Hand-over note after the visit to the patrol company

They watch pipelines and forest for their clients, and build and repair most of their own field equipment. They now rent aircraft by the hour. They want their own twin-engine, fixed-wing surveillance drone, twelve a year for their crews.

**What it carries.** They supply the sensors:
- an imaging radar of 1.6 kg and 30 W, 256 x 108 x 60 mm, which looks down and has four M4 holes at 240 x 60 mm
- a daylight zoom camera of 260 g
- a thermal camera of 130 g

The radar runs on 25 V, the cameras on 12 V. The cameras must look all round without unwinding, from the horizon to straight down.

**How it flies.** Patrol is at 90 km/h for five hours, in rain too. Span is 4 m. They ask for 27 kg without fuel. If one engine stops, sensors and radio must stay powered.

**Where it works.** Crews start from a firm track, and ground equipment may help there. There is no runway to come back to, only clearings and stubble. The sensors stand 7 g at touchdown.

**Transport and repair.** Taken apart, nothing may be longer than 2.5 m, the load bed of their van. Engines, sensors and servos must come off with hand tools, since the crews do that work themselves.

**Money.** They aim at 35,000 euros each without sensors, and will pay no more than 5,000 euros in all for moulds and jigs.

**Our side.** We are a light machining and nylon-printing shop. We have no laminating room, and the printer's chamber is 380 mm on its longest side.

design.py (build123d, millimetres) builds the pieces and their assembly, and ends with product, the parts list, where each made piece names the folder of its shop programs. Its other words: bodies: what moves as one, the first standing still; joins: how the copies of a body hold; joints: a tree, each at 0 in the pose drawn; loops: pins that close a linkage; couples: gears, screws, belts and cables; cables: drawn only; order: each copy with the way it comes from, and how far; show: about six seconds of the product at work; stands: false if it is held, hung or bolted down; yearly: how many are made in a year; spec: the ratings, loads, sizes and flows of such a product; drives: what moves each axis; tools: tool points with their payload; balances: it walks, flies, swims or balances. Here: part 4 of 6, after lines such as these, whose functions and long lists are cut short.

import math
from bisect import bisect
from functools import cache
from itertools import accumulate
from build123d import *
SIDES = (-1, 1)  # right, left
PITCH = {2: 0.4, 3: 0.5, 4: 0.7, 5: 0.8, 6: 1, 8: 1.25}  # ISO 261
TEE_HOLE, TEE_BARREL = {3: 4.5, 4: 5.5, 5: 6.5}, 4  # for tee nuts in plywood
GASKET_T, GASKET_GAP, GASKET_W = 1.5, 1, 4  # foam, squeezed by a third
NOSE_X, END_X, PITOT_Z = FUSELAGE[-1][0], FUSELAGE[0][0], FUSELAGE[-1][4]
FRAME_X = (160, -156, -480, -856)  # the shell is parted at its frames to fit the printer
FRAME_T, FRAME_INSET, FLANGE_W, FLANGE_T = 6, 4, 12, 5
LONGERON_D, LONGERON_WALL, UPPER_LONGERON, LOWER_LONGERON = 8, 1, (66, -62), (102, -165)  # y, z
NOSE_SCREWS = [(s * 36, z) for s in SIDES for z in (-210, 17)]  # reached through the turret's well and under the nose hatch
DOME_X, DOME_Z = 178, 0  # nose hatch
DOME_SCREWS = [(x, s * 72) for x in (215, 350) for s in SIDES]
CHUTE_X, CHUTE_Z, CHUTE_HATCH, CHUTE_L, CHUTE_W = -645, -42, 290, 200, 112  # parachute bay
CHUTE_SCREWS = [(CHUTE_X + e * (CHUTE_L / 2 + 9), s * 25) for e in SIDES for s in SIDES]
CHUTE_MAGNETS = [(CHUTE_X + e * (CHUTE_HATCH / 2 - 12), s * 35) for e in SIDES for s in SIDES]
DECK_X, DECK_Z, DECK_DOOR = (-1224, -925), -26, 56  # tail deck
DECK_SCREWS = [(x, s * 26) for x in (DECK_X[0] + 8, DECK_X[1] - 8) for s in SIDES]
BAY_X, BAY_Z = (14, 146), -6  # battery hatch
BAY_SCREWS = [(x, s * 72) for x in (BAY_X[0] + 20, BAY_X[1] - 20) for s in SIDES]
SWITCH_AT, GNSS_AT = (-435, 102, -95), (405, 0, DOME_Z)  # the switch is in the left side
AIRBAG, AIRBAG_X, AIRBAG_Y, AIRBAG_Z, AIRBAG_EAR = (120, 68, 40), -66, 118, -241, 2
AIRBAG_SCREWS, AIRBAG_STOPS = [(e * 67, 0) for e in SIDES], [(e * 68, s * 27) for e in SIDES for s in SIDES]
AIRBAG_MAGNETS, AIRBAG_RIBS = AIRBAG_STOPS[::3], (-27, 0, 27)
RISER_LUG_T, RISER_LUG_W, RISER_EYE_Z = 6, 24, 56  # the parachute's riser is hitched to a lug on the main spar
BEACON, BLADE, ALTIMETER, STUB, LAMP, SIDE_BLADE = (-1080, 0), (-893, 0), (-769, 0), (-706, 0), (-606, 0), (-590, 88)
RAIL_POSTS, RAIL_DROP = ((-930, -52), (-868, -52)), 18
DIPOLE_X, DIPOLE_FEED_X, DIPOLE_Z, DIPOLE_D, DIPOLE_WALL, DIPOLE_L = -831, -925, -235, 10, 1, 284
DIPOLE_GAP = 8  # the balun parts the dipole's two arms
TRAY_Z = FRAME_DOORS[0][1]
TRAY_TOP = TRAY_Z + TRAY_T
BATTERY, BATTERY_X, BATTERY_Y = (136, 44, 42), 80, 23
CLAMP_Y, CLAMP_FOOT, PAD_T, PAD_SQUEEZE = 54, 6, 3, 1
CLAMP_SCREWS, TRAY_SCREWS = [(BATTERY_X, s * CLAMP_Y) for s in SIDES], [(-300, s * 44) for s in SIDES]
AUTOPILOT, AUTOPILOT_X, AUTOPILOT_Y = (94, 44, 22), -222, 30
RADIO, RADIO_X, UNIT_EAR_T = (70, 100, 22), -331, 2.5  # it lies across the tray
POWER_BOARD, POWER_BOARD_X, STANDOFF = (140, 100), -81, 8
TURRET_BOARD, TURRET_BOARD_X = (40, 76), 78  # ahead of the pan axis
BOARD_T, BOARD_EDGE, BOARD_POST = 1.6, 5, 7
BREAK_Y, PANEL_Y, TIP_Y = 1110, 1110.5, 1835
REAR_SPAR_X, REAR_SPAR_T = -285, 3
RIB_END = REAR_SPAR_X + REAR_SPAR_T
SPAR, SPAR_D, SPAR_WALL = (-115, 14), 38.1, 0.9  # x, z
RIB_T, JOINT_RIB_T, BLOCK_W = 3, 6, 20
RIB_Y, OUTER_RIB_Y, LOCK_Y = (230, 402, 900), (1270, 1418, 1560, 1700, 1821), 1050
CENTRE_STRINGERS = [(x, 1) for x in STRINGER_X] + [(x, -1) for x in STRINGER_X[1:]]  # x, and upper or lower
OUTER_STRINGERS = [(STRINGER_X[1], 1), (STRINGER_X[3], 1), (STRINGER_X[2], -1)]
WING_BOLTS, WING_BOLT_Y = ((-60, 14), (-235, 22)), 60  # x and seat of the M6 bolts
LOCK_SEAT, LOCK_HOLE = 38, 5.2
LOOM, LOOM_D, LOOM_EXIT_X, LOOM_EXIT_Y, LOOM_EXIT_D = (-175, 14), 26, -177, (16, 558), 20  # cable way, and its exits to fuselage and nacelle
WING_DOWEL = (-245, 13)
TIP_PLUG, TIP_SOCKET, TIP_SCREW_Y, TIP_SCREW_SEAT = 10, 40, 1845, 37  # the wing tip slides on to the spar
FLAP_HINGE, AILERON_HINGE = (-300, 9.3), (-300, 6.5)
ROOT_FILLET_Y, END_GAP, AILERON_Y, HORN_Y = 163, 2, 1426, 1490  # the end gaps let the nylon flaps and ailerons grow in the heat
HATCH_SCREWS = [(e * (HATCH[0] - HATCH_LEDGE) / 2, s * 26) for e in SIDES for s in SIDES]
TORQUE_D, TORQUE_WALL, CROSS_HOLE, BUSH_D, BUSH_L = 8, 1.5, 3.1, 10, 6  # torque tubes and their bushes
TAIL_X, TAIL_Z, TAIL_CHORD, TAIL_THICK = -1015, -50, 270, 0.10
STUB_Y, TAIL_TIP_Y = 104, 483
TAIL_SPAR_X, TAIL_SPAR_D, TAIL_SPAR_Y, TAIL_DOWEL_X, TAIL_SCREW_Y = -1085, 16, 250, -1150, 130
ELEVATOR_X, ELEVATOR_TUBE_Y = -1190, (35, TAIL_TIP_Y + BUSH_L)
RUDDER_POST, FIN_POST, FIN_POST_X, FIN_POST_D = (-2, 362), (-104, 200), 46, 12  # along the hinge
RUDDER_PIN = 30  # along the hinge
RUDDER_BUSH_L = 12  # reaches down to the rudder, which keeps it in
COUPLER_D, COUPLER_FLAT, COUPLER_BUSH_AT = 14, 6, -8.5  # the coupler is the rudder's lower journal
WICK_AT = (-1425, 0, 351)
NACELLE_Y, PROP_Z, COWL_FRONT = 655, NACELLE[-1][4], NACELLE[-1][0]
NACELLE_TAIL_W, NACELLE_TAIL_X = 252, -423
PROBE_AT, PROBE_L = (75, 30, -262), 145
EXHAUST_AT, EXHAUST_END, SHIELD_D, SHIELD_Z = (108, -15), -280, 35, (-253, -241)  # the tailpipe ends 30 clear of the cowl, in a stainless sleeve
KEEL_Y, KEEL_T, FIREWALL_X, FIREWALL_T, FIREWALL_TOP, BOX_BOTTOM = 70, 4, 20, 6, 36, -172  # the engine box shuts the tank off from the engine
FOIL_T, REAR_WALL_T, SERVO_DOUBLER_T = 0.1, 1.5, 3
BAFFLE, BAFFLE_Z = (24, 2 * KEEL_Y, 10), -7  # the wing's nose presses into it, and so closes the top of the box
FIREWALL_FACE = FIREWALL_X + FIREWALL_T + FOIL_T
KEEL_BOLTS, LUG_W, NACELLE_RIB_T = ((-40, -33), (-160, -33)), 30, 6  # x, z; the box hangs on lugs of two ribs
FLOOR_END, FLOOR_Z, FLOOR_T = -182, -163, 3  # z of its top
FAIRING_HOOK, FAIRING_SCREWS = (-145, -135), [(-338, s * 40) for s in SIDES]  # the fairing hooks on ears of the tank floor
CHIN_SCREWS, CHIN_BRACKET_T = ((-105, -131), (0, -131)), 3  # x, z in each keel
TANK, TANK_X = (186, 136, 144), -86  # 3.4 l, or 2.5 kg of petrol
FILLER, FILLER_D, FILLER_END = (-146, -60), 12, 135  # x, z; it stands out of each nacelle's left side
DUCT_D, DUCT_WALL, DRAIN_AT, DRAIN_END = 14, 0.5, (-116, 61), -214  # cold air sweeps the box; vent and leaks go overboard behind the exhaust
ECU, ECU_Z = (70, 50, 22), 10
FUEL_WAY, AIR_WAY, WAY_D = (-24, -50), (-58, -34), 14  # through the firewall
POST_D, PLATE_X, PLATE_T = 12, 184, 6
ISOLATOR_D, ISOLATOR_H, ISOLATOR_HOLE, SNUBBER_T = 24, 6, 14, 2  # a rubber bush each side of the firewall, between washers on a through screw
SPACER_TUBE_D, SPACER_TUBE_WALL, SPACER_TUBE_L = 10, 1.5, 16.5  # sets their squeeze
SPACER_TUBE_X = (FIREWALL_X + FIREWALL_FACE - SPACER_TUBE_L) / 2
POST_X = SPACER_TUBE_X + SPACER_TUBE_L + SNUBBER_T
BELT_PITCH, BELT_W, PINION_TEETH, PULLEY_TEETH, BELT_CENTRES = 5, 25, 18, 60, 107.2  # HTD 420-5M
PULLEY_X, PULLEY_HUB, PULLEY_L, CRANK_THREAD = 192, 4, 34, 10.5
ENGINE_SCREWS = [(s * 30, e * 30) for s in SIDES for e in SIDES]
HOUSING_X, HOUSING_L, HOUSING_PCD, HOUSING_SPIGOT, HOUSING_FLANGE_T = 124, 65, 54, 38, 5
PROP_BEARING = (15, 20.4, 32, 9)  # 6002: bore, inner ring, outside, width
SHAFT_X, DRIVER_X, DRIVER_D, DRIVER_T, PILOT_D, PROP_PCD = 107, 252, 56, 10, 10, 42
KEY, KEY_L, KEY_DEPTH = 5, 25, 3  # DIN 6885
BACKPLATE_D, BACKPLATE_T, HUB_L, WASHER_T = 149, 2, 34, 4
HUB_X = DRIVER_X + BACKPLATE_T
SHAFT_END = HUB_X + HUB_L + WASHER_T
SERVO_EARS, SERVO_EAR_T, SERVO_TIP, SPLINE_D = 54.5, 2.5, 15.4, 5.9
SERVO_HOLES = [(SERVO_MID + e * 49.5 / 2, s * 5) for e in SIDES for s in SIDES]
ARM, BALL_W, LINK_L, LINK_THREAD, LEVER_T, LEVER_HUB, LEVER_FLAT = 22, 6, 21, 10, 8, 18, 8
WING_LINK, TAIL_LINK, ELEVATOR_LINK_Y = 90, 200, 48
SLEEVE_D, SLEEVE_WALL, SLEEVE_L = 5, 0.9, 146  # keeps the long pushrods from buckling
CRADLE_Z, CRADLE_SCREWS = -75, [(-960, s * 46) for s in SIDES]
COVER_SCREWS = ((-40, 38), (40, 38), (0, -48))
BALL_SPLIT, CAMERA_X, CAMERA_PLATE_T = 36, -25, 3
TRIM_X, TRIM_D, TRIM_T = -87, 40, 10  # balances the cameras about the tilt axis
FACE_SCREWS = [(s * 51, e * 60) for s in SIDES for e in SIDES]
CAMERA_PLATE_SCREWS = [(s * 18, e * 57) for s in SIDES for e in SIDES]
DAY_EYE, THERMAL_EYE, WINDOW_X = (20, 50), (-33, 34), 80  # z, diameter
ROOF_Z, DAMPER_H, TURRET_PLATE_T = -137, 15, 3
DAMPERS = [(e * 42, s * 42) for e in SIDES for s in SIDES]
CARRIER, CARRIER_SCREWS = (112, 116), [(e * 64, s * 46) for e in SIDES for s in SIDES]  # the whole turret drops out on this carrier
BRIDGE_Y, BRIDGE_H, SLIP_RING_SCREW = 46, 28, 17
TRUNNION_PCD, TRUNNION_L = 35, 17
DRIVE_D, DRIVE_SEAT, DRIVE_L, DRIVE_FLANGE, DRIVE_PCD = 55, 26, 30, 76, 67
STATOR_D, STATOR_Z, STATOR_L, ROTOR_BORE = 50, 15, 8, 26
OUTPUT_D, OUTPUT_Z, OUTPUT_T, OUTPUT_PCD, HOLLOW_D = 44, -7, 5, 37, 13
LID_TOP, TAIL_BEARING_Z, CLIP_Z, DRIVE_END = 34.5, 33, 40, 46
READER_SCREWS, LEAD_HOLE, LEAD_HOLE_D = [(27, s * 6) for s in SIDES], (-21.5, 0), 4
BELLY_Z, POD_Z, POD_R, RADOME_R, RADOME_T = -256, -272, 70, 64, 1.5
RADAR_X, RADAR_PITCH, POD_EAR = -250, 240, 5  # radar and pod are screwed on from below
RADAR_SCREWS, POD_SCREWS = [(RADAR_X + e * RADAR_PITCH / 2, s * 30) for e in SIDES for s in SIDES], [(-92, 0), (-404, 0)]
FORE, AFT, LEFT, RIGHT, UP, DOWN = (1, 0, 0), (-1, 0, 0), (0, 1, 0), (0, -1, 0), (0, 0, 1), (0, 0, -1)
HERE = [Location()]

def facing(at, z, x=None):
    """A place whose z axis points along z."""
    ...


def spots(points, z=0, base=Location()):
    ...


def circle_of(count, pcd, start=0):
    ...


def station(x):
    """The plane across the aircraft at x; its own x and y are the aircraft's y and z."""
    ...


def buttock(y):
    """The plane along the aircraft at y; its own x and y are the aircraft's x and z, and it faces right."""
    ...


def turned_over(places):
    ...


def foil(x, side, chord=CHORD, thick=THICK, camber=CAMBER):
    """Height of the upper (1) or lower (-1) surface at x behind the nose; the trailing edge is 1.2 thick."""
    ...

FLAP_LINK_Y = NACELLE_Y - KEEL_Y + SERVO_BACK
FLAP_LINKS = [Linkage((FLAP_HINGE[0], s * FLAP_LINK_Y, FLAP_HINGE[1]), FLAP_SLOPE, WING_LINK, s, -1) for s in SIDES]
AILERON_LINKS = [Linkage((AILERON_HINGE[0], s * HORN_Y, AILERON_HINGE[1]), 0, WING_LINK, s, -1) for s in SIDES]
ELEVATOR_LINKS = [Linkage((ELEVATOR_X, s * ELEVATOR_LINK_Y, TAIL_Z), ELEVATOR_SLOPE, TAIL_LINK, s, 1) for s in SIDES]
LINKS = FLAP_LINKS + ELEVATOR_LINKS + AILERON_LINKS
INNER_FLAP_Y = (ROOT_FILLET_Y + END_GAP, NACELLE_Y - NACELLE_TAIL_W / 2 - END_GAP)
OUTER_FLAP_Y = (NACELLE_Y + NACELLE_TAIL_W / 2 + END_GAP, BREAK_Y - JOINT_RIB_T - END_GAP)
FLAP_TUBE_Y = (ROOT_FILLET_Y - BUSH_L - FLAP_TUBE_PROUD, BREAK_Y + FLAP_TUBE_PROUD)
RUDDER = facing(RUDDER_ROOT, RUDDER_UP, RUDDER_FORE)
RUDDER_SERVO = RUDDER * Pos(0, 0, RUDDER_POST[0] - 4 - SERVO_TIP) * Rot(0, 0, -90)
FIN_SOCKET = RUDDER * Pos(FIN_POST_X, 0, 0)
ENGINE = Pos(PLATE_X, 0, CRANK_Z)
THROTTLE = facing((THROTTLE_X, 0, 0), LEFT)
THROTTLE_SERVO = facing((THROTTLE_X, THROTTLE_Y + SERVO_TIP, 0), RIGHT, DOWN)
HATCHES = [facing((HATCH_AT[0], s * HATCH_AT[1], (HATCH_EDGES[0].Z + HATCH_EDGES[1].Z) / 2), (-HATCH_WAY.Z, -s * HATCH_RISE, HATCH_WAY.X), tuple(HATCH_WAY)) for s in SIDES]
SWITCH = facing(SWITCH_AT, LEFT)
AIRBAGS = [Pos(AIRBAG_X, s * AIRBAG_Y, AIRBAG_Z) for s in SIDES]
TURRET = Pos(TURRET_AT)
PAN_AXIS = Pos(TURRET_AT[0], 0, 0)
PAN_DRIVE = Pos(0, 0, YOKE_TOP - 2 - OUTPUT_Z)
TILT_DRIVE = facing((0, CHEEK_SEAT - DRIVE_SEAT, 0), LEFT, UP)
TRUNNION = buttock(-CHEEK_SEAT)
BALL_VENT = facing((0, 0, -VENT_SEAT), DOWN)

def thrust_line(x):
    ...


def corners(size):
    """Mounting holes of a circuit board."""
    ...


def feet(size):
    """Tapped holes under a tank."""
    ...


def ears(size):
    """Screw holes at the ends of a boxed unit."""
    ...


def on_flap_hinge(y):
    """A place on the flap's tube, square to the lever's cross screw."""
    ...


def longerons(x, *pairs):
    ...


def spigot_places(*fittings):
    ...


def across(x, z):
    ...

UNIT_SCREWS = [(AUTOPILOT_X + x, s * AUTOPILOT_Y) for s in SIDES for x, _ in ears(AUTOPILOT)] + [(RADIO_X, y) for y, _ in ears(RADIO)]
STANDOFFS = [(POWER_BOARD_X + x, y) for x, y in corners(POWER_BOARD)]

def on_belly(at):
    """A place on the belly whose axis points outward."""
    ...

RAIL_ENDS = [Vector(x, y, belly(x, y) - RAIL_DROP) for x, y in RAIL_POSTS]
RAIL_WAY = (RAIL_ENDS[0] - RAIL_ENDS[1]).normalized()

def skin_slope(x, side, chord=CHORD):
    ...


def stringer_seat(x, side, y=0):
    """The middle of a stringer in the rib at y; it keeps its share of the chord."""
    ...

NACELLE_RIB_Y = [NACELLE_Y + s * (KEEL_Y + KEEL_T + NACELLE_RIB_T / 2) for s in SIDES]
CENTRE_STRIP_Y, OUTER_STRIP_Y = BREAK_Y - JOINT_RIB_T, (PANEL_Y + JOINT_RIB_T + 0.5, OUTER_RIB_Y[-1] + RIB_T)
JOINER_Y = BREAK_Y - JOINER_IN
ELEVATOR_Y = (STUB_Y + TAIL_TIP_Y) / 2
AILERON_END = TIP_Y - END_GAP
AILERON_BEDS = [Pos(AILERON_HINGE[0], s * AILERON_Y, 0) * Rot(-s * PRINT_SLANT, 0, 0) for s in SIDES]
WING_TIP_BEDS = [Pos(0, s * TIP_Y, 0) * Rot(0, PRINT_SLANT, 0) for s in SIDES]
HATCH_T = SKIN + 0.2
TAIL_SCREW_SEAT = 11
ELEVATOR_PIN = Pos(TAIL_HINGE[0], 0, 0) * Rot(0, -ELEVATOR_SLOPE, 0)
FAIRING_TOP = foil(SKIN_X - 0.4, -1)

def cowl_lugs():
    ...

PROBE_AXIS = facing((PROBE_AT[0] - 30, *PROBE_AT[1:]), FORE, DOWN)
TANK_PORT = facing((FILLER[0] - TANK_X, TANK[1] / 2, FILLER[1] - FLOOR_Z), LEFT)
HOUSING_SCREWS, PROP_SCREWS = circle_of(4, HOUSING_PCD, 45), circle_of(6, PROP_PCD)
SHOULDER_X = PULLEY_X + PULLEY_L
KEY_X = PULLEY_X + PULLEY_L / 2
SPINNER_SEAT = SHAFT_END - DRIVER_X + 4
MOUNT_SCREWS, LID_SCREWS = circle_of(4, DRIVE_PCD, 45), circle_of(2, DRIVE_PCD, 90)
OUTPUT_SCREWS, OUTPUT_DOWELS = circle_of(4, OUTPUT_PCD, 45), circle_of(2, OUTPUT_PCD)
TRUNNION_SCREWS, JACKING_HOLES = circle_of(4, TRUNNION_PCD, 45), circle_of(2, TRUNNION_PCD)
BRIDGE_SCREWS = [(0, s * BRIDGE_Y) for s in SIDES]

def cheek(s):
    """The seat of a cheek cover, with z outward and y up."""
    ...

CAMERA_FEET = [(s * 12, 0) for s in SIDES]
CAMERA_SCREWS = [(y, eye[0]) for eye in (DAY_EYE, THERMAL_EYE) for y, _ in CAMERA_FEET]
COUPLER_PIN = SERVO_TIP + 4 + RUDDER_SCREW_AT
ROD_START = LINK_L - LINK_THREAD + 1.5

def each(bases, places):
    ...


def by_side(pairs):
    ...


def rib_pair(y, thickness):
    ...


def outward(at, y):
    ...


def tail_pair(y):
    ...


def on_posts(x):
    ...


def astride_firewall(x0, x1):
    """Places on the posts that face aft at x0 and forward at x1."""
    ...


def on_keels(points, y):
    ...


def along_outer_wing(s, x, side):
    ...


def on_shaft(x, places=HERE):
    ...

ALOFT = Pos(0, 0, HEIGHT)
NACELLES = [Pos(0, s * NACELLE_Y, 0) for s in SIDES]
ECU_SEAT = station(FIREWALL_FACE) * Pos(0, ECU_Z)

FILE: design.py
ELEVATORS = [Pos(TAIL_X, s * ELEVATOR_Y, TAIL_Z) for s in SIDES]
SERVOS = [link.servo for link in LINKS] + each(NACELLES, [ENGINE * THROTTLE_SERVO]) + [RUDDER_SERVO]
EYES = [eye for link in LINKS for eye in link.eyes]
DRIVES = [TURRET * PAN_DRIVE, TURRET * TILT_DRIVE]
SLIP_RING_AT = DRIVES[0] * Pos(0, 0, DRIVE_SEAT + BRIDGE_H)
TURRET_BOARD_AT = PAN_AXIS * Pos(TURRET_BOARD_X, 0, ROOF_Z + BOARD_POST)
CAMERA_BED = TURRET * station(CAMERA_X)

PLACES = {
    # Fuselage
    "Nose": HERE,
    "Nose hatch": HERE,
    "Nose gasket": [Pos(0, 0, DOME_Z)],
    "Fore bay": HERE,
    "Battery hatch": HERE,
    "Bay gasket": [Pos(BATTERY_X, 0, BAY_Z)],
    "Aft bay": HERE,
    "Rear fuselage": HERE,
    "Parachute hatch": HERE,
    "Tail cone": HERE,
    "Tail deck": HERE,
    "Tail cap": HERE,
    "Sponson outlet right": HERE,
    "Sponson outlet left": HERE,
    "Nose frame": [station(FRAME_X[0] - FRAME_T / 2)],
    "Wing frame": [station(FRAME_X[1] - FRAME_T / 2)],
    "Rear frame": [station(FRAME_X[2] - FRAME_T / 2)],
    "Tail frame": [station(FRAME_X[3] - FRAME_T / 2)],
    "Upper longeron": longerons(FRAME_X[3] - FRAME_T / 2, UPPER_LONGERON),
    "Lower longeron": longerons(FRAME_X[2] - FRAME_T / 2, LOWER_LONGERON),
    "Nose insert": spots(NOSE_SCREWS, -FRAME_T / 2, station(FRAME_X[0])),
    "Nose screw": spots(NOSE_SCREWS, 8, station(FRAME_X[0])),
    "Hatch insert": spots(DOME_SCREWS, DOME_Z),
    "Hatch screw": spots(DOME_SCREWS, DOME_Z + 4),
    "Bay insert": spots(BAY_SCREWS, BAY_Z),
    "Bay screw": spots(BAY_SCREWS, BAY_Z + 4),
    "Deck screw": spots(DECK_SCREWS, DECK_Z + 4),
    "Parachute": [Pos(CHUTE_X, 0, CHUTE_Z)],
    "Parachute screw": spots(CHUTE_SCREWS, CHUTE_Z + 2),

    "Rim magnet": spots(CHUTE_MAGNETS, CHUTE_Z - 3),
    "Hatch magnet": spots(CHUTE_MAGNETS, CHUTE_Z),
    "Airbag": AIRBAGS,
    "Airbag screw": each(AIRBAGS, turned_over(spots(AIRBAG_SCREWS, -AIRBAG_EAR))),
    "Airbag door right": HERE,
    "Airbag door left": HERE,
    "Well magnet": each(AIRBAGS, spots(AIRBAG_MAGNETS)),
    "Door magnet": each(AIRBAGS, spots(AIRBAG_MAGNETS, -3)),
    # Equipment
    "Equipment tray": [Pos(0, 0, TRAY_Z)],
    "Tray insert": spots(CLAMP_SCREWS + TRAY_SCREWS, TRAY_Z),
    "Tray screw": spots(TRAY_SCREWS, TRAY_TOP),
    "Battery": spots([(BATTERY_X, s * BATTERY_Y) for s in SIDES], TRAY_TOP),
    "Battery clamp": [Pos(BATTERY_X, 0, TRAY_TOP)],
    "Battery pad": spots([(BATTERY_X, s * BATTERY_Y) for s in SIDES], TRAY_TOP + BATTERY[2] - PAD_SQUEEZE),
    "Clamp screw": spots(CLAMP_SCREWS, TRAY_TOP + CLAMP_FOOT),
    "Power board": [Pos(POWER_BOARD_X, 0, TRAY_TOP + STANDOFF)],
    "Standoff": spots(STANDOFFS, TRAY_TOP),
    "Standoff screw": turned_over(spots(STANDOFFS, TRAY_Z)),
    "Board screw": spots(STANDOFFS, TRAY_TOP + STANDOFF + BOARD_T),
    "Autopilot": spots([(AUTOPILOT_X, s * AUTOPILOT_Y) for s in SIDES], TRAY_TOP),
    "Radio": [Pos(RADIO_X, 0, TRAY_TOP) * Rot(0, 0, 90)],
    "Unit screw": spots(UNIT_SCREWS, TRAY_TOP + UNIT_EAR_T),
    "Unit nut": turned_over(spots(UNIT_SCREWS, TRAY_Z)),
    "Satellite receiver": [Pos(GNSS_AT)],
    "Pitot tube": [facing((NOSE_X, 0, PITOT_Z), FORE)],
    "Ignition switch": [SWITCH * Pos(0, 0, -2)],
    "Switch nut": [SWITCH],
    # Belly
    "Aerial blade": HERE,
    "Aerial rod": [facing((DIPOLE_FEED_X - DIPOLE_GAP / 2, 0, DIPOLE_Z), AFT)],
    "Aerial stub": [facing((DIPOLE_X, 0, DIPOLE_Z), AFT)],
    "Aerial balun": [facing((DIPOLE_FEED_X, 0, DIPOLE_Z), AFT)],
    "Beacon mast": HERE,
    "Beacon element": spigot_places(BEACON),
    "Altimeter dish": HERE,
    "Altimeter element": [on_belly(ALTIMETER)],
    "Video aerial": HERE,
    "Video element": spigot_places(STUB),
    "Control aerial": HERE,
    "Control element": spigot_places(SIDE_BLADE),
    "Lamp plinth": HERE,
    "Belly lamp": [on_belly(LAMP) * Pos(19, 0, 5)],
    "Lamp lens": [on_belly(LAMP) * Pos(0, 0, 5)],
    "Rail post": spigot_places(*RAIL_POSTS),
    "Rail aerial": [facing(RAIL_ENDS[1] - 16 * RAIL_WAY, tuple(RAIL_WAY), (-RAIL_WAY.Z, 0, RAIL_WAY.X))],
    "Pod cradle": HERE,
    "Pod tail": HERE,
    "Radome": HERE,
    "Radar": HERE,
    "Belly insert": turned_over(spots(sorted(RADAR_SCREWS + POD_SCREWS), BELLY_Z)),
    "Radar screw": turned_over(spots(RADAR_SCREWS, BELLY_Z - POD_EAR)),
    "Pod screw": turned_over(spots(POD_SCREWS, BELLY_Z - POD_EAR)),
    # Centre wing
    "Main spar": across(*SPAR),
    "Spar doubler": across(*SPAR),
    "Riser lug": [buttock(RISER_LUG_T / 2) * Pos(*SPAR)],
    "Bolt rib": rib_pair(WING_BOLT_Y - BLOCK_W / 2, BLOCK_W),
    "Centre rib": by_side(rib_pair(y - RIB_T / 2, RIB_T) for y in RIB_Y),
    "Nacelle rib": by_side(rib_pair(y - NACELLE_RIB_T / 2, NACELLE_RIB_T) for y in NACELLE_RIB_Y),
    "Lock collar": rib_pair(LOCK_Y - BLOCK_W / 2, BLOCK_W),
    "Joint rib": rib_pair(BREAK_Y - JOINT_RIB_T, JOINT_RIB_T),
    "Centre rear spar": [station(REAR_SPAR_X)],
    "Centre stringer": [buttock(CENTRE_STRIP_Y) * stringer_seat(x, side) for x, side in CENTRE_STRINGERS],
    "Centre nose strip": [buttock(CENTRE_STRIP_Y)],
    "Centre upper skin": HERE,
    "Centre lower skin": HERE,
    "Loom grommet": [Pos(LOOM_EXIT_X, s * y, foil(LOOM_EXIT_X, -1)) * Rot(0, -skin_slope(LOOM_EXIT_X, -1), 0) for s in SIDES for y in LOOM_EXIT_Y],
    "Root fillet": HERE,
    "Nacelle tail": NACELLES,
    "Wing bolt": [Pos(x, s * WING_BOLT_Y, seat) for x, seat in WING_BOLTS for s in SIDES],
    "Wing washer": [Pos(x, s * WING_BOLT_Y, seat - 1.6) for x, seat in WING_BOLTS for s in SIDES],
    "Wing insert": [Pos(x, s * WING_BOLT_Y, seat - 31) for x, seat in WING_BOLTS for s in SIDES],
    "Lock insert": turned_over(spots([(SPAR[0], s * LOCK_Y) for s in SIDES], LOCK_SEAT - 50.5)),
    "Lock screw": spots([(SPAR[0], s * LOCK_Y) for s in SIDES], LOCK_SEAT),
    "Inner flap": [Pos(0, s * sum(INNER_FLAP_Y) / 2, 0) for s in SIDES],
    "Outer flap": [Pos(0, s * sum(OUTER_FLAP_Y) / 2, 0) for s in SIDES],
    "Flap tube": [link.hinge * Pos(0, 0, FLAP_TUBE_Y[0] - FLAP_LINK_Y) for link in FLAP_LINKS],
    "Flap pin": [on_flap_hinge(s * sum(span) / 2) for s in SIDES for span in (INNER_FLAP_Y, OUTER_FLAP_Y)],
    "Flap bush": by_side(outward(FLAP_HINGE, y) for y in (ROOT_FILLET_Y - BUSH_L, NACELLE_Y - NACELLE_TAIL_W / 2, NACELLE_Y + NACELLE_TAIL_W / 2 - BUSH_L)),
    "Flap end bush": outward(FLAP_HINGE, BREAK_Y),
    # Outer wings
    "Outer spar": outward(SPAR, JOINER_Y),
    "Spar nose": outward(SPAR, JOINER_Y),
    "Root rib": rib_pair(PANEL_Y, JOINT_RIB_T),
    "Outer rib A": rib_pair(OUTER_RIB_Y[0], RIB_T),
    "Outer rib B": rib_pair(OUTER_RIB_Y[1], RIB_T),
    "Outer rib C": rib_pair(OUTER_RIB_Y[2], RIB_T),
    "Outer rib D": rib_pair(OUTER_RIB_Y[3], RIB_T),
    "Outer rib E": rib_pair(OUTER_RIB_Y[4], RIB_T),
    "Outer rear spar": [facing((RIB_END, 0, 0), AFT, RIGHT), station(REAR_SPAR_X)],
    "Outer stringer": [along_outer_wing(s, x, side) for s in SIDES for x, side in OUTER_STRINGERS],
    "Outer nose strip": rib_pair(OUTER_STRIP_Y[0], OUTER_STRIP_Y[1] - OUTER_STRIP_Y[0]),
    "Outer upper skin right": HERE,
    "Outer upper skin left": HERE,
    "Outer lower skin right": HERE,
    "Outer lower skin left": HERE,
    "Fixed edge right": HERE,
    "Fixed edge left": HERE,
    "Aileron right": AILERON_BEDS[:1],
    "Aileron left": AILERON_BEDS[1:],
    "Wing tip right": WING_TIP_BEDS[:1],
    "Wing tip left": WING_TIP_BEDS[1:],
    "Tip insert": spots([(SPAR[0], s * TIP_SCREW_Y) for s in SIDES], TIP_SCREW_SEAT),
    "Tip screw": spots([(SPAR[0], s * TIP_SCREW_Y) for s in SIDES], TIP_SCREW_SEAT),
    "Aileron pin": by_side(outward(AILERON_HINGE, y - 12) for y in (AILERON_Y, AILERON_END)),
    "Horn insert": [link.eyes[0] * Pos(0, 0, -BALL_W / 2) for link in AILERON_LINKS],
    "Wing dowel": outward(WING_DOWEL, BREAK_Y - 11),
    "Break socket": turned_over(outward(LOOM, BREAK_Y)),
    "Socket mount": turned_over(outward(LOOM, BREAK_Y)),
    "Break plug": outward(LOOM, PANEL_Y),
    "Hatch doubler": [seat * Pos(0, 0, HATCH_T) for seat in HATCHES],
    "Servo hatch right": HERE,
    "Servo hatch left": HERE,
    "Servo hatch screw": each(HATCHES, turned_over(spots(HATCH_SCREWS))),
    # Tail
    "Tail spar": across(TAIL_SPAR_X, TAIL_Z),
    "Tailplane": tail_pair(STUB_Y),
    "Tailplane tip": tail_pair(TAIL_TIP_Y),
    "Tail dowel": outward((TAIL_DOWEL_X, TAIL_Z), STUB_Y - 12),
    "Tail screw": spots([(TAIL_SPAR_X, s * TAIL_SCREW_Y) for s in SIDES], TAIL_Z + TAIL_SCREW_SEAT),
    "Elevator": ELEVATORS,
    "Elevator tube": [link.hinge * Pos(0, 0, ELEVATOR_TUBE_Y[0] - ELEVATOR_LINK_Y) for link in ELEVATOR_LINKS],
    "Elevator pin": each(ELEVATORS, [ELEVATOR_PIN]),
    "Elevator bush": by_side(outward((ELEVATOR_X, TAIL_Z), y) for y in (STUB_Y - BUSH_L, TAIL_TIP_Y)),
    "Servo cradle": HERE,
    "Cradle screw": spots(CRADLE_SCREWS, CRADLE_Z + 3),
    "Fin": HERE,
    "Fin tip": HERE,
    "Fin post": [FIN_SOCKET * Pos(0, 0, FIN_POST[0])],
    "Static wick": [facing(WICK_AT, AFT)],
    "Rudder": HERE,
    "Rudder post": [RUDDER * Pos(0, 0, RUDDER_POST[0]) * Rot(0, 0, 90)],
    "Rudder pin": [RUDDER * facing((0, 0, RUDDER_PIN), LEFT)],
    "Rudder bush": [RUDDER * Pos(0, 0, RUDDER_POST[1] - RUDDER_BUSH_L)],
    "Rudder coupler": [RUDDER_SERVO],
    "Coupler screw": [RUDDER_SERVO * facing((COUPLER_FLAT, 0, COUPLER_PIN), FORE)],
    "Coupler bush": [RUDDER * Pos(0, 0, COUPLER_BUSH_AT)],
    # Servos: flaps, elevators, ailerons, throttles, rudder
    "Servo": SERVOS,
    "Servo spline": SERVOS,
    "Servo screw": each(SERVOS[:6], spots(SERVO_HOLES, SERVO_EAR_T)) + each(SERVOS[8:], turned_over(spots(SERVO_HOLES))),
    "Throttle screw": each(SERVOS[6:8], turned_over(spots(SERVO_HOLES))),
    "Servo arm": [link.arm for link in LINKS],
    "Arm screw": [link.arm for link in LINKS],
    "Lever": [link.lever for link in LINKS[:4]],
    "Cross screw": [link.lever * facing((-LEVER_FLAT, 0, LEVER_T / 2), AFT) for link in LINKS[:4]],
    "Ball link": EYES,
    "Link ball": EYES,
    "Link screw": each(EYES, [Pos(0, 0, BALL_W / 2)]),
    "Wing pushrod": [link.eyes[0] * facing((ROD_START, 0, 0), AFT) for link in FLAP_LINKS + AILERON_LINKS],
    "Tail pushrod": [link.eyes[0] * facing((ROD_START, 0, 0), AFT) for link in ELEVATOR_LINKS],
    "Pushrod sleeve": [link.eyes[0] * station((TAIL_LINK - SLEEVE_L) / 2) for link in ELEVATOR_LINKS],
    "Jam nut": each(EYES[::2], [station(LINK_L)]),
    # Nacelles
    "Nacelle fairing": NACELLES,
    "Fairing insert": each(NACELLES, turned_over(spots(FAIRING_SCREWS, FAIRING_TOP))),
    "Fairing screw": each(NACELLES, turned_over(spots(FAIRING_SCREWS, FAIRING_TOP - 3))),
    "Chin cowl": NACELLES,
    "Exhaust shield": each(NACELLES, [Pos(*EXHAUST_AT, SHIELD_Z[0])]),
    "Upper cowl": NACELLES,
    "Air probe": NACELLES[1:],
    "Thermistor": [NACELLES[1] * PROBE_AXIS * Pos(0, 0, PROBE_L)],
    "Cowl insert": each(NACELLES, cowl_lugs()),
    "Cowl screw": each(each(NACELLES, cowl_lugs()), [Pos(0, 0, 4)]),
    "Chin screw": on_keels(CHIN_SCREWS, KEEL_Y + KEEL_T + CHIN_BRACKET_T),
    "Chin nut": turned_over(on_keels(CHIN_SCREWS, KEEL_Y)),
    "Keel": each(NACELLES, rib_pair(KEEL_Y, KEEL_T)),
    "Keel nut": turned_over(on_keels(KEEL_BOLTS, KEEL_Y)),
    "Keel washer": on_keels(KEEL_BOLTS, KEEL_Y + KEEL_T + NACELLE_RIB_T),
    "Keel bolt": on_keels(KEEL_BOLTS, KEEL_Y + KEEL_T + NACELLE_RIB_T + 1),
    "Keel plug": on_keels([FILLER], KEEL_Y + KEEL_T)[::2],
    "Servo doubler": [link.servo * Pos(0, 0, -KEEL_T - SERVO_DOUBLER_T) for link in FLAP_LINKS],
    "Firewall": each(NACELLES, [station(FIREWALL_X)]),
    "Firewall facing": each(NACELLES, [station(FIREWALL_X + FIREWALL_T)]),
    "Firewall grommet": each(NACELLES, spots([FUEL_WAY], base=station(FIREWALL_FACE))),
    "Blast tube": each(NACELLES, spots([AIR_WAY], base=station(FIREWALL_X))),
    "Tank floor": each(NACELLES, [Pos(0, 0, FLOOR_Z - FLOOR_T)]),
    "Tank wall": each(NACELLES, [station(FLOOR_END)]),
    "Baffle strip": each(NACELLES, [Pos(FIREWALL_X - BAFFLE[0] / 2, 0, BAFFLE_Z)]),
    "Drain tube": each(NACELLES, spots([DRAIN_AT], DRAIN_END)),
    "Fuel tank": each(NACELLES, [Pos(TANK_X, 0, FLOOR_Z)]),
    "Tank screw": each(NACELLES, turned_over(spots(feet(TANK), FLOOR_Z - FLOOR_T, Pos(TANK_X, 0)))),
    "Fuelling valve": each(NACELLES, [Pos(TANK_X, 0, FLOOR_Z) * TANK_PORT]),
    "Engine controller": each(NACELLES, [ECU_SEAT]),
    "Controller screw": each(NACELLES, spots(ears(ECU), UNIT_EAR_T, ECU_SEAT)),
    "Controller nut": each(NACELLES, turned_over(spots(ears(ECU), FIREWALL_X - FIREWALL_FACE, ECU_SEAT))),
    "Isolator": astride_firewall(FIREWALL_X, FIREWALL_FACE),
    "Isolator washer": astride_firewall(SPACER_TUBE_X, SPACER_TUBE_X + SPACER_TUBE_L),
    "Isolator sleeve": on_posts(SPACER_TUBE_X),
    "Isolator screw": turned_over(on_posts(SPACER_TUBE_X - SNUBBER_T)),
    "Engine post": on_posts(POST_X),
    "Post screw": on_posts(PLATE_X + PLATE_T),
    # Power units
    "Engine plate": each(NACELLES, [station(PLATE_X)]),
    "Engine": each(NACELLES, [ENGINE]),
    "Crankshaft": each(NACELLES, [ENGINE * station(0)]),
    "Throttle spindle": each(NACELLES, [ENGINE * THROTTLE]),
    "Engine washer": each(NACELLES, spots(ENGINE_SCREWS, base=ENGINE * station(PLATE_T))),
    "Engine screw": each(NACELLES, spots(ENGINE_SCREWS, 1, ENGINE * station(PLATE_T))),
    "Pinion pulley": each(NACELLES, [ENGINE * station(PULLEY_X - PLATE_X)]),
    "Pinion nut": each(NACELLES, [ENGINE * station(SHOULDER_X - PLATE_X)]),
    "Belt": each(NACELLES, [thrust_line(PULLEY_X + (PULLEY_HUB + PULLEY_L - BELT_W) / 2)]),
    "Bearing housing": each(NACELLES, [thrust_line(HOUSING_X)]),
    "Housing screw": each(NACELLES, turned_over(spots(HOUSING_SCREWS, base=thrust_line(PLATE_X - HOUSING_FLANGE_T)))),
    "Shaft bearing outer": on_shaft(HOUSING_X, [Location(), Pos(0, 0, HOUSING_L - PROP_BEARING[3])]),
    "Shaft bearing inner": on_shaft(HOUSING_X, [Location(), Pos(0, 0, HOUSING_L - PROP_BEARING[3])]),
    "Bearing spacer": on_shaft(HOUSING_X + PROP_BEARING[3]),
    "Pulley spacer": on_shaft(HOUSING_X + HOUSING_L),
    "Propeller shaft": on_shaft(SHAFT_X),
    "Shaft key": on_shaft(KEY_X, [facing((PROP_BEARING[0] / 2 - KEY_DEPTH, 0, 0), FORE, UP)]),
    "Shaft nut": turned_over(on_shaft(HOUSING_X)),
    "Shaft jam nut": turned_over(on_shaft(HOUSING_X - 7)),
    "Propeller pulley": on_shaft(PULLEY_X),
    "Spinner backplate": on_shaft(DRIVER_X),
    "Propeller": on_shaft(HUB_X),
    "Propeller washer": on_shaft(HUB_X + HUB_L),
    "Propeller screw": on_shaft(SHAFT_END, spots(PROP_SCREWS)),
    "Spinner": on_shaft(DRIVER_X),
    "Spinner screw": on_shaft(DRIVER_X + SPINNER_SEAT),
    # Turret: the first of each pair is the pan drive's, the second the tilt drive's
    "Turret carrier": [PAN_AXIS * Pos(0, 0, ROOF_Z)],
    "Carrier insert": turned_over(spots(CARRIER_SCREWS, ROOF_Z - 9, PAN_AXIS)),
    "Carrier screw": spots(CARRIER_SCREWS, ROOF_Z, PAN_AXIS),
    "Damper": spots(DAMPERS, ROOF_Z, PAN_AXIS),
    "Damper nut": turned_over(spots(DAMPERS, ROOF_Z - 3, PAN_AXIS)) + spots(DAMPERS, DRIVE_SEAT, DRIVES[0]),
    "Turret plate": [PAN_AXIS * Pos(0, 0, ROOF_Z + DAMPER_H)],
    "Turret board": [TURRET_BOARD_AT],
    "Turret board screw": spots(corners(TURRET_BOARD), BOARD_T, TURRET_BOARD_AT),
    "Drive housing": DRIVES,
    "Drive lid": DRIVES,
    "Drive shaft": DRIVES,
    "Stator": each(DRIVES, [Pos(0, 0, STATOR_Z)]),
    "Rotor": each(DRIVES, [Pos(0, 0, STATOR_Z)]),
    "Main bearing outer": DRIVES,
    "Main bearing inner": DRIVES,
    "Lid bearing outer": each(DRIVES, [Pos(0, 0, TAIL_BEARING_Z)]),
    "Lid bearing inner": each(DRIVES, [Pos(0, 0, TAIL_BEARING_Z)]),
    "Circlip": each(DRIVES, [Pos(0, 0, CLIP_Z)]),
    "Encoder ring": each(DRIVES, [Pos(0, 0, DRIVE_END - 4)]),
    "Encoder reader": each(DRIVES, [Pos(0, 0, LID_TOP)]),
    "Lead grommet": each(DRIVES, spots([LEAD_HOLE])),
    "Reader screw": each(DRIVES, spots(READER_SCREWS, LID_TOP + 4)),
    "Lid screw": each(DRIVES, spots(LID_SCREWS, LID_TOP)),
    "Drive screw": each(DRIVES, spots(MOUNT_SCREWS, LID_TOP)),
    "Drive dowel": each(DRIVES, spots(OUTPUT_DOWELS, OUTPUT_Z - 5)),
    "Slip ring bridge": [DRIVES[0] * Pos(0, 0, DRIVE_SEAT)],
    "Bridge screw": turned_over(spots(BRIDGE_SCREWS, DRIVE_SEAT - TURRET_PLATE_T, DRIVES[0])),
    "Slip ring body": [SLIP_RING_AT],
    "Slip ring rotor": [SLIP_RING_AT],
    "Slip ring screw": spots(circle_of(2, 2 * SLIP_RING_SCREW, 90), 2.4, SLIP_RING_AT),
    "Yoke": [TURRET],
    "Yoke screw": turned_over(spots(OUTPUT_SCREWS, OUTPUT_Z - 7, DRIVES[0])),
    "Yoke insert": spots(TRUNNION_SCREWS, base=TURRET * TRUNNION) + spots(MOUNT_SCREWS, DRIVE_SEAT, DRIVES[1]),
    "Trunnion": [TURRET * TRUNNION],
    "Trunnion screw": spots(TRUNNION_SCREWS, 4, TURRET * TRUNNION),
    "Trunnion bearing outer": [TURRET * TRUNNION * Pos(0, 0, -TRUNNION_L)],
    "Trunnion bearing inner": [TURRET * TRUNNION * Pos(0, 0, -TRUNNION_L)],
    "Cheek cover": [TURRET * Rot(0, 0, 180), TURRET],
    "Cover screw": each([TURRET * cheek(s) for s in SIDES], spots(COVER_SCREWS, 2.5)),
    "Ball body": [TURRET],
    "Flange screw": [DRIVES[1] * Pos(0, 0, DRIVE_END)],
    "Flange insert": [DRIVES[1] * Pos(0, 0, OUTPUT_Z)],
    "Trim weight": [TURRET * station(TRIM_X)],
    "Trim insert": [TURRET * station(TRIM_X)],
    "Trim screw": [TURRET * station(TRIM_X + TRIM_T)],
    "Ball gasket": [TURRET],
    "Ball vent": [TURRET * BALL_VENT],
    "Ball face": [TURRET],
    "Face screw": spots(FACE_SCREWS, GASKET_GAP + 2.5, TURRET * station(BALL_SPLIT)),
    "Day window": [TURRET * station(WINDOW_X) * Pos(0, DAY_EYE[0])],
    "Thermal window": [TURRET * station(WINDOW_X) * Pos(0, THERMAL_EYE[0])],
    "Camera plate": [CAMERA_BED],
    "Plate screw": spots(CAMERA_PLATE_SCREWS, CAMERA_PLATE_T, CAMERA_BED),
    "Day camera": [CAMERA_BED * Pos(0, DAY_EYE[0], CAMERA_PLATE_T)],
    "Thermal camera": [CAMERA_BED * Pos(0, THERMAL_EYE[0], CAMERA_PLATE_T)],
    "Camera screw": turned_over(spots(CAMERA_SCREWS, base=CAMERA_BED)),
}


def placed(name, piece):
    return [ALOFT * place * piece for place in PLACES[name]]


# ---------------------------------------------------------------- what each piece is

GREY, LIGHT, DARK, BROWN, RAW = "#9b9da2 paint", "#d4d5d8 paint", "#4b4c50 paint", "#8a6557 paint", "white plastic"
ALUMINIUM = "aluminium 6061-T6"
SERVO = "brushless CAN servo 40 x 20 with eyelets, steel gears, 6 V, 3.2 N m and 2.6 A at stall"
PETROL_ENGINE = "UAV petrol engine 40 cc, flat twin four-stroke, injected, 2 kW at 7500 rpm, with 100 W generator, silencer and tailpipe"
TORQUE_MOTOR = "frameless torque motor 50 x 8, bore 26, gimbal winding for 24 V, 0.25 N m at 1.2 A"
THIN_BEARING = "thin section bearing 30 x 42 x 7, radial, 2.9 kN"
ENCODER = "magnet ring 20 x 31 x 4 of an absolute magnetic encoder"
SLIP_RING = "capsule slip ring 22 mm, 18 ways, 2 A, with rubber drive sleeve"
BALL_LINK = "ball link M3, bore 3"


def made(material, finish):
    return {"material": material, "finish": finish}


def sintered(finish=GREY):
    return made("PA12", finish)


def bought(name):
    return {"bought": name}


def unit(name, material, finish, grams, threads=None):
    return bought(name) | made(material, finish) | {"grams": grams} | ({"threads": threads} if threads else {})


def thread(d, start, end, pitch=None, male=False):
    return {"male": male, "d": d, "pitch": pitch or PITCH[d], "from": list(start), "to": list(end)}


def tapped(d, points, z0, z1, pitch=None, male=False, base=Location()):
    return [thread(d, a.position, b.position, pitch, male) for a, b in zip(spots(points, z0, base), spots(points, z1, base))]


PLY, SPRUCE, STAINLESS = made("plywood", "birch"), made("spruce", "spruce"), made("stainless steel 304", "steel")
ANODISED, HIGH_STRENGTH = made(ALUMINIUM, "aluminium"), made("aluminium 7075-T6", "aluminium")
BUSH = unit("polymer plain bush 8 x 10 x 6", "acetal (POM)", "#d9c77a plastic", 0.3)
SPRING_PIN = unit("slotted spring pin ISO 8752 2.5 x 16, heavy duty, 4.38 kN", "spring steel", "blackened steel", 0.37) | {"flexible": True}
TEE_NUTS = {d: unit(f"tee nut M{d} x 5, steel", "steel", "zinc steel", grams, tapped(d, [(0, 0)], 1, -TEE_BARREL)) for d, grams in ((3, 1), (4, 1.5), (5, 2.1))}
ENGINE_THREADS = tapped(5, ENGINE_SCREWS, 0, -9, base=station(0)) + tapped(3, SERVO_HOLES, SERVO_EAR_T, SERVO_EAR_T + 5, base=THROTTLE_SERVO)

PIECES = {
    "Nose": sintered(),
    "Nose hatch": sintered(),
    "Nose gasket": made("foam", "black rubber"),
    "Fore bay": sintered(),
    "Battery hatch": sintered(),
    "Bay gasket": made("foam", "black rubber"),
    "Aft bay": sintered(),
    "Rear fuselage": sintered(),
    "Parachute hatch": sintered(),
    "Tail cone": sintered(),
    "Tail deck": sintered(),
    "Tail cap": sintered(),
    "Sponson outlet right": sintered(BROWN),
    "Sponson outlet left": sintered(BROWN),
    "Nose frame": PLY,
    "Wing frame": PLY,
    "Rear frame": PLY,
    "Tail frame": PLY,
    "Upper longeron": ANODISED,
    "Lower longeron": ANODISED,
    "Nose insert": bought("INSERT M4x8"),
    "Nose screw": bought("ISO4762 M4x20"),
    "Hatch insert": bought("INSERT M4x8"),
    "Hatch screw": bought("ISO7380 M4x12"),
    "Bay insert": bought("INSERT M4x8"),
    "Bay screw": bought("ISO7380 M4x12"),
    "Deck screw": bought("TAPPING 3.5x16"),
    "Parachute": unit("reefed recovery parachute 3 m, 38 kg at 6 m/s, in spring canister; 25 V release with two fire inputs and its own back-up capacitor", "nylon", "orange plastic", 880),
    "Parachute screw": bought("TAPPING 3.5x13"),
    "Rim magnet": bought("MAGNET 10x3"),
    "Hatch magnet": bought("MAGNET 10x3"),
    "Airbag": unit("packed landing airbag 800 x 300 x 600, vented at 4 kPa, with 25 V 40 W blower and two fire inputs", "nylon", "orange plastic", 190),
    "Airbag screw": bought("TAPPING 3.5x13"),
    "Airbag door right": sintered(),
    "Airbag door left": sintered(),
    "Well magnet": bought("MAGNET 6x3"),
    "Door magnet": bought("MAGNET 6x3"),
    "Equipment tray": PLY,
    "Tray insert": bought("INSERT M4x8"),
    "Tray screw": bought("ISO7380 M4x10"),
    "Battery": unit("lithium battery pack 6S 22.2 V 3.3 Ah with protection, balancer and thermistor", "lithium polymer", "blue plastic", 490),
    "Battery clamp": sintered(RAW),
    "Battery pad": unit("self-adhesive foam pad 20 x 40 x 3", "foam", "black rubber", 0.4),
    "Clamp screw": bought("ISO4762 M4x16"),
    "Power board": made("FR4", "green"),
    "Standoff": unit("hexagon standoff M3 x 8, tapped through", "brass", "nickel", 1.2, tapped(3, [(0, 0)], 0, STANDOFF)),
    "Standoff screw": bought("ISO7380 M3x8"),
    "Board screw": bought("ISO7380 M3x5"),
    "Autopilot": unit("autopilot with inertial unit, compass, barometer, airspeed sensor and three CAN ports, 25 V 3 W", "aluminium", "black plastic", 80),
    "Radio": unit("radio unit: 5.8 GHz video link with Ethernet, 2.4 GHz control link, UHF back-up link with two aerials, beacon and altimeter, 25 V 20 W", "aluminium", "aluminium", 240),
    "Unit screw": bought("ISO7380 M3x8"),
    "Unit nut": TEE_NUTS[3],
    "Satellite receiver": unit("GNSS receiver with patch aerial, 5 V 0.3 W", "ABS", "black plastic", 25),
    "Pitot tube": unit("pitot tube 6 x 40", "stainless steel", "steel", 7),
    "Ignition switch": unit("sealed locking toggle switch, two poles, off - master - run, 30 V 6 A, bush M6x0.75", "brass", "chrome", 8, tapped(6, [(0, 0)], 0, 7, 0.75, True)),
    "Switch nut": bought("ISO4035 M6x0.75"),
    "Aerial blade": sintered(LIGHT),
    "Aerial rod": made(ALUMINIUM, LIGHT),
    "Aerial stub": made(ALUMINIUM, LIGHT),
    "Aerial balun": unit("UHF dipole centre for 10 x 1 tube, with 4:1 balun", "pa6", "black plastic", 5),
    "Beacon mast": sintered(),
    "Beacon element": unit("helical beacon aerial 2.7 x 44 with choke", "brass", "black plastic", 2),
    "Altimeter dish": sintered(DARK),
    "Altimeter element": unit("patch aerial 4.3 GHz, 50 x 4, with ground plane and socket", "FR4", "green", 16),
    "Video aerial": sintered(LIGHT),
    "Video element": unit("sleeve dipole 5.8 GHz, 2.7 x 26", "brass", "brass", 1.5),
    "Control aerial": sintered(LIGHT),
    "Control element": unit("sleeve dipole 2.4 GHz, 2.7 x 58", "brass", "brass", 2.5),
    "Lamp plinth": sintered(),
    "Belly lamp": unit("LED position lamp module 25 V 1 W", "aluminium", "chrome", 14),
    "Lamp lens": sintered("#e6dfb4 plastic"),
    "Rail post": sintered(RAW),
    "Rail aerial": made("stainless steel 304", DARK),
    "Pod cradle": sintered(),
    "Pod tail": sintered(),
    "Radome": made("PC", "#15121c plastic"),
    "Radar": unit("miniature synthetic aperture radar with Ethernet, 25 V 30 W", "aluminium", "aluminium", 1600),
    "Belly insert": bought("INSERT M4x8"),
    "Radar screw": bought("ISO4762 M4x12"),
    "Pod screw": bought("ISO4762 M4x12"),
    "Main spar": HIGH_STRENGTH,
    "Spar doubler": HIGH_STRENGTH,
    "Riser lug": ANODISED,
    "Bolt rib": sintered(RAW),
    "Centre rib": PLY,
    "Nacelle rib": PLY,
    "Lock collar": sintered(RAW),
    "Joint rib": made("plywood", GREY),
    "Centre rear spar": made("plywood", GREY),
    "Centre stringer": SPRUCE,
    "Centre nose strip": SPRUCE,
    "Centre upper skin": made("plywood", GREY),
    "Centre lower skin": made("plywood", GREY),
    "Loom grommet": unit("rubber grommet for a 20 mm hole, 20 x 15, 1 mm panel", "rubber NBR", "black rubber", 1.2),
    "Root fillet": sintered(),
    "Nacelle tail": sintered(),
    "Wing bolt": bought("ISO4762 M6x40"),
    "Wing washer": bought("ISO7089 M6"),
    "Wing insert": bought("INSERT M6x12"),
    "Lock insert": bought("INSERT M5x6"),
    "Lock screw": bought("ISO7380 M5x50"),
    "Inner flap": sintered(),
    "Outer flap": sintered(),
    "Flap tube": ANODISED,
    "Flap pin": SPRING_PIN,
    "Flap bush": BUSH,
    "Flap end bush": unit("flanged plain bush 8 x 10 x 5.5, flange 15, plastic", "acetal (POM)", "#d9c77a plastic", 0.4),
    "Outer spar": HIGH_STRENGTH,
    "Spar nose": sintered(RAW),
    "Root rib": made("plywood", GREY),
    "Outer rib A": PLY,
    "Outer rib B": PLY,
    "Outer rib C": PLY,
    "Outer rib D": PLY,
    "Outer rib E": PLY,
    "Outer rear spar": made("plywood", GREY),
    "Outer stringer": SPRUCE,
    "Outer nose strip": SPRUCE,
    "Outer upper skin right": made("plywood", GREY),
    "Outer upper skin left": made("plywood", GREY),
    "Outer lower skin right": made("plywood", GREY),
    "Outer lower skin left": made("plywood", GREY),
    "Fixed edge right": sintered(),
    "Fixed edge left": sintered(),
    "Aileron right": sintered(),
    "Aileron left": sintered(),
    "Wing tip right": sintered(),
    "Wing tip left": sintered(),
    "Tip insert": bought("INSERT M3x4"),
    "Tip screw": bought("ISO7380 M3x8"),

    "Aileron pin": bought("ISO2338 4x24"),
    "Horn insert": bought("INSERT M3x6"),
    "Wing dowel": bought("ISO2338 8x20"),
    "Break socket": unit("blind-mate socket, 4 ways, 7.5 A", "pa6", "black plastic", 6),
    "Socket mount": unit("soft rubber sleeve 18 x 26 x 6", "rubber EPDM", "black rubber", 1.9),
    "Break plug": unit("blind-mate plug, 4 ways, 7.5 A", "pa6", "black plastic", 8),
    "Hatch doubler": sintered(RAW),
    "Servo hatch right": sintered(),
    "Servo hatch left": sintered(),
    "Servo hatch screw": bought("TAPPING 2.9x9.5"),
    "Tail spar": ANODISED,
    "Tailplane": sintered(),
    "Tailplane tip": sintered(),
    "Tail dowel": bought("ISO2338 6x30"),
    "Tail screw": bought("TAPPING 2.9x9.5"),
    "Elevator": sintered(),
    "Elevator tube": ANODISED,
    "Elevator pin": SPRING_PIN,
    "Elevator bush": BUSH,
    "Servo cradle": sintered(RAW),
    "Cradle screw": bought("TAPPING 3.5x13"),
    "Fin": sintered(),
    "Fin tip": sintered(),
    "Fin post": HIGH_STRENGTH,
    "Static wick": unit("static discharge wick 4 x 135", "carbon-filled nylon", "#b08d45 plastic", 3),
    "Rudder": sintered(),
    "Rudder post": ANODISED,
    "Rudder pin": SPRING_PIN,
    "Rudder bush": unit("polymer plain bush 8 x 10 x 12", "acetal (POM)", "#d9c77a plastic", 0.5),
    "Rudder coupler": unit("clamping servo shaft coupler, 25-tooth spline to 8 mm", "aluminium", "aluminium", 5, [thread(3, (-4, 0, COUPLER_PIN), (-7, 0, COUPLER_PIN))]),
    "Coupler screw": bought("ISO4762 M3x14"),
    "Coupler bush": unit("steel-backed dry plain bush 14 x 16 x 6", "steel", "steel", 2),
    "Servo": unit(SERVO, "pa6, glass-filled", "black plastic", 63.8),
    "Servo spline": unit(SERVO, "brass", "brass", 1.2, tapped(3, [(0, 0)], SERVO_TIP, SERVO_TIP - 5)),
    "Servo screw": bought("TAPPING 2.9x9.5"),
    "Throttle screw": bought("ISO4762 M3x8"),
    "Servo arm": unit("aluminium servo arm, 25-tooth spline, M3 at 22 mm", "aluminium", "red paint", 3, tapped(3, [(ARM, 0)], 0, -4)),
    "Arm screw": bought("ISO7380 M3x6"),
    "Lever": ANODISED,
    "Cross screw": bought("ISO4762 M3x16"),
    "Ball link": unit(BALL_LINK, "pa6, glass-filled", "black plastic", 1, [thread(3, (LINK_L, 0, 0), (LINK_L - LINK_THREAD, 0, 0))]),
    "Link ball": unit(BALL_LINK, "steel", "chrome", 1.5),
    "Link screw": bought("ISO4762 M3x10"),
    "Wing pushrod": bought("ROD M3x65"),
    "Tail pushrod": bought("ROD M3x175"),
    "Pushrod sleeve": ANODISED,
    "Jam nut": bought("ISO4032 M3"),
    "Nacelle fairing": sintered() | {"inside": "black plastic"},
    "Fairing insert": bought("INSERT M3x6"),
    "Fairing screw": bought("ISO7380 M3x8"),
    "Chin cowl": sintered(),
    "Exhaust shield": STAINLESS,
    "Upper cowl": sintered(),
    "Air probe": sintered(),
    "Thermistor": unit("sheathed NTC thermistor probe 2.5 x 25", "stainless steel", "steel", 0.6),
    "Cowl insert": bought("INSERT M4x8"),
    "Cowl screw": bought("ISO7380 M4x12"),
    "Chin screw": bought("ISO7380 M4x8"),
    "Chin nut": TEE_NUTS[4],
    "Keel": PLY,
    "Keel nut": TEE_NUTS[5],
    "Keel washer": bought("ISO7089 M5"),
    "Keel bolt": bought("ISO7380 M5x12"),
    "Keel plug": unit("rubber blanking plug for a 12 mm hole", "rubber NBR", "black rubber", 1),
    "Servo doubler": PLY,
    "Firewall": PLY,
    "Firewall facing": STAINLESS,
    "Firewall grommet": unit("sleeve grommet for a 14 mm hole, bore 10", "rubber FKM", "black rubber", 1.4),
    "Blast tube": ANODISED,
    "Tank floor": PLY,
    "Tank wall": PLY,
    "Baffle strip": unit("self-adhesive silicone sponge strip 24 x 10 x 140, fire resistant", "foam", "red rubber", 7),
    "Drain tube": ANODISED,
    "Fuel tank": unit("fuel tank 3.4 l with pump, filter, vent standpipe and level sensor", "HDPE", "white plastic", 280, tapped(5, feet(TANK), 0, 10) + tapped(10, [(0, 0)], 0, -8, 1, base=TANK_PORT)),
    "Tank screw": bought("ISO7380 M5x12"),
    "Fuelling valve": unit("dry-break fuelling coupling with long neck, M10x1", "aluminium", "aluminium", 16, tapped(10, [(0, 0)], 0, -8, 1, True)),
    "Engine controller": unit("engine controller with ignition and 25 V 100 W generator regulator", "aluminium", "black plastic", 130),
    "Controller screw": bought("ISO4762 M3x10"),
    "Controller nut": TEE_NUTS[3],
    "Isolator": unit("stepped rubber mounting bush 24 x 6, bore 10, 60 Shore A", "rubber NBR", "black rubber", 3),
    "Isolator washer": ANODISED,
    "Isolator sleeve": ANODISED,
    "Isolator screw": bought("ISO7380 M6x35"),
    "Engine post": ANODISED,
    "Post screw": bought("ISO4762 M6x20"),
    "Engine plate": ANODISED,
    "Engine": unit(PETROL_ENGINE, "aluminium", "aluminium", 2080, ENGINE_THREADS),
    "Crankshaft": unit(PETROL_ENGINE, "steel", "steel", 60, tapped(8, [(0, 0)], SHOULDER_X - PLATE_X - 1, SHOULDER_X - PLATE_X + CRANK_THREAD, male=True)),
    "Throttle spindle": unit(PETROL_ENGINE, "brass", "brass", 10),
    "Engine washer": bought("ISO7089 M5"),
    "Engine screw": bought("ISO4762 M5x14"),
    "Pinion pulley": unit("timing pulley HTD 5M, 18 teeth, 25 mm belt, bore 10, keyway", "aluminium", "aluminium", 43),
    "Pinion nut": bought("ISO7040 M8"),
    "Belt": unit("timing belt round-tooth 5 mm, 25 wide, endless, 420 long, 84 teeth, high torque", "rubber HNBR", "black rubber", 40),
    "Bearing housing": ANODISED,
    "Housing screw": bought("ISO4762 M4x10"),
    "Shaft bearing outer": bought("BEARING 6002"),
    "Shaft bearing inner": bought("BEARING 6002"),
    "Bearing spacer": ANODISED,
    "Pulley spacer": ANODISED,
    "Propeller shaft": HIGH_STRENGTH,
    "Shaft key": unit("parallel key DIN 6885 A 5 x 5 x 25", "steel", "steel", 4.7),
    "Shaft nut": bought("ISO4035 M14x1"),
    "Shaft jam nut": bought("ISO4035 M14x1"),
    "Propeller pulley": unit("webbed timing pulley HTD 5M, 60 teeth, 25 mm belt, no flanges, bore 15, keyway", "aluminium", "aluminium", 230),
    "Spinner backplate": ANODISED,
    "Propeller": unit("three-blade carbon propeller 37.5 x 30 in, bore 10", "carbon fibre", "#3f4044 plastic", 480),
    "Propeller washer": ANODISED,
    "Propeller screw": bought("ISO4762 M5x50"),
    "Spinner": sintered(LIGHT),
    "Spinner screw": bought("ISO4762 M5x14"),
    "Turret carrier": sintered(RAW),
    "Carrier insert": bought("INSERT M4x6"),
    "Carrier screw": bought("ISO7380 M4x10"),
    "Damper": unit("rubber buffer mount 15 x 15 M4, two studs 10 mm", "steel and rubber", "black", 8.2, tapped(4, [(0, 0)], 0, -10, male=True) + tapped(4, [(0, 0)], DAMPER_H, DAMPER_H + 10, male=True)),
    "Damper nut": bought("ISO10511 M4"),
    "Turret plate": ANODISED,
    "Turret board": made("FR4", "green"),
    "Turret board screw": bought("TAPPING 2.9x9.5"),
    "Drive housing": ANODISED,
    "Drive lid": ANODISED,
    "Drive shaft": HIGH_STRENGTH,
    "Stator": unit(TORQUE_MOTOR, "laminated silicon steel", "copper", 83),
    "Rotor": unit(TORQUE_MOTOR, "steel ring with neodymium magnets", "nickel", 32.5),
    "Main bearing outer": unit(THIN_BEARING, "bearing steel", "ground steel", 14.8),
    "Main bearing inner": unit(THIN_BEARING, "bearing steel", "ground steel", 10.2),
    "Lid bearing outer": bought("BEARING 6804"),
    "Lid bearing inner": bought("BEARING 6804"),
    "Circlip": unit("external circlip DIN 471 20 x 1.2", "spring steel", "blackened steel", 1.3) | {"flexible": True},
    "Encoder ring": unit(ENCODER, "steel", "black", 9),
    "Encoder reader": unit("read head of an absolute magnetic encoder, 14 bit, SPI, 3.3 V", "pa6", "green", 3),
    "Lead grommet": unit("sleeve grommet for a 4 mm hole", "rubber", "black rubber", 0.1),
    "Reader screw": bought("ISO4762 M2x8"),
    "Lid screw": bought("ISO4762 M3x8"),
    "Drive screw": bought("ISO4762 M3x14"),
    "Drive dowel": bought("ISO2338 3x10"),
    "Slip ring bridge": sintered(RAW),
    "Bridge screw": bought("TAPPING 2.9x9.5"),
    "Slip ring body": unit(SLIP_RING, "ABS", "black plastic", 22),
    "Slip ring rotor": unit(SLIP_RING, "ABS", "brass", 6),
    "Slip ring screw": bought("TAPPING 2.9x9.5"),
    "Yoke": sintered(),
    "Yoke screw": bought("ISO4762 M3x12"),
    "Yoke insert": bought("INSERT M3x6"),
    "Trunnion": ANODISED,
    "Trunnion screw": bought("ISO4762 M3x10"),
    "Trunnion bearing outer": bought("BEARING 6804"),
    "Trunnion bearing inner": bought("BEARING 6804"),
    "Cheek cover": sintered(),
    "Cover screw": bought("TAPPING 2.9x9.5"),
    "Ball body": sintered(),
    "Flange screw": bought("ISO10642 M8x60"),
    "Flange insert": bought("INSERT M8x8"),
    "Trim weight": made("brass C360", "brass"),
    "Trim insert": bought("INSERT M4x8"),
    "Trim screw": bought("ISO4762 M4x16"),
    "Ball gasket": made("foam", "black rubber"),
    "Ball vent": unit("membrane breather plug 6 mm, IP67", "pa6", "grey plastic", 0.6),
    "Ball face": sintered(),
    "Face screw": bought("TAPPING 2.9x9.5"),
    "Day window": unit("coated optical window 50 x 2", "glass", "clear", 10),
    "Thermal window": unit("germanium window 34 x 2", "germanium", "#2a2833 plastic", 10),
    "Camera plate": ANODISED,
    "Plate screw": bought("TAPPING 2.9x9.5"),
    "Day camera": unit("30x zoom block camera with gyro, 12 V 4 W", "aluminium", "black plastic", 260, tapped(3, CAMERA_FEET, 0, 7)),
    "Thermal camera": unit("thermal camera 640 x 512 with 35 mm lens, 12 V 2 W", "aluminium", "black plastic", 130, tapped(3, CAMERA_FEET, 0, 7)),
    "Camera screw": bought("ISO7380 M3x8"),
}


# ---------------------------------------------------------------- bodies and joins

def every(*names):
    return [f"{name}-{k + 1}" for name in names for k in range(len(PLACES[name]))]


def share(k, *names, of=2):
    """The k-th of equal shares of these pieces' copies: by default those of the right (0) or left (1) side."""
    return [copy for name in names for copy in every(name)[k * len(PLACES[name]) // of:(k + 1) * len(PLACES[name]) // of]]


def one(name, k=0):
    return f"{name}-{k + 1}"


def handed(name, k):
    return one(f"{name} {HANDS[k]}")


def joined(how, base, copies):
    return [[copy, base, how] for copy in copies]


HANDS, BOTH, OUT = ("right", "left"), (0, 1), (RIGHT, LEFT)
SURFACES = [f"{hand} {surface}" for surface in ("flap", "elevator", "aileron") for hand in HANDS]
PUSHRODS = every("Wing pushrod")[:2] + every("Tail pushrod") + every("Wing pushrod")[2:]
DRIVE_FIXED = ("Drive housing", "Drive lid", "Stator", "Main bearing outer", "Lid bearing outer", "Lead grommet", "Encoder reader", "Reader screw", "Lid screw", "Drive screw")
DRIVE_TURNING = ("Drive shaft", "Rotor", "Main bearing inner", "Lid bearing inner", "Circlip", "Encoder ring", "Drive dowel")
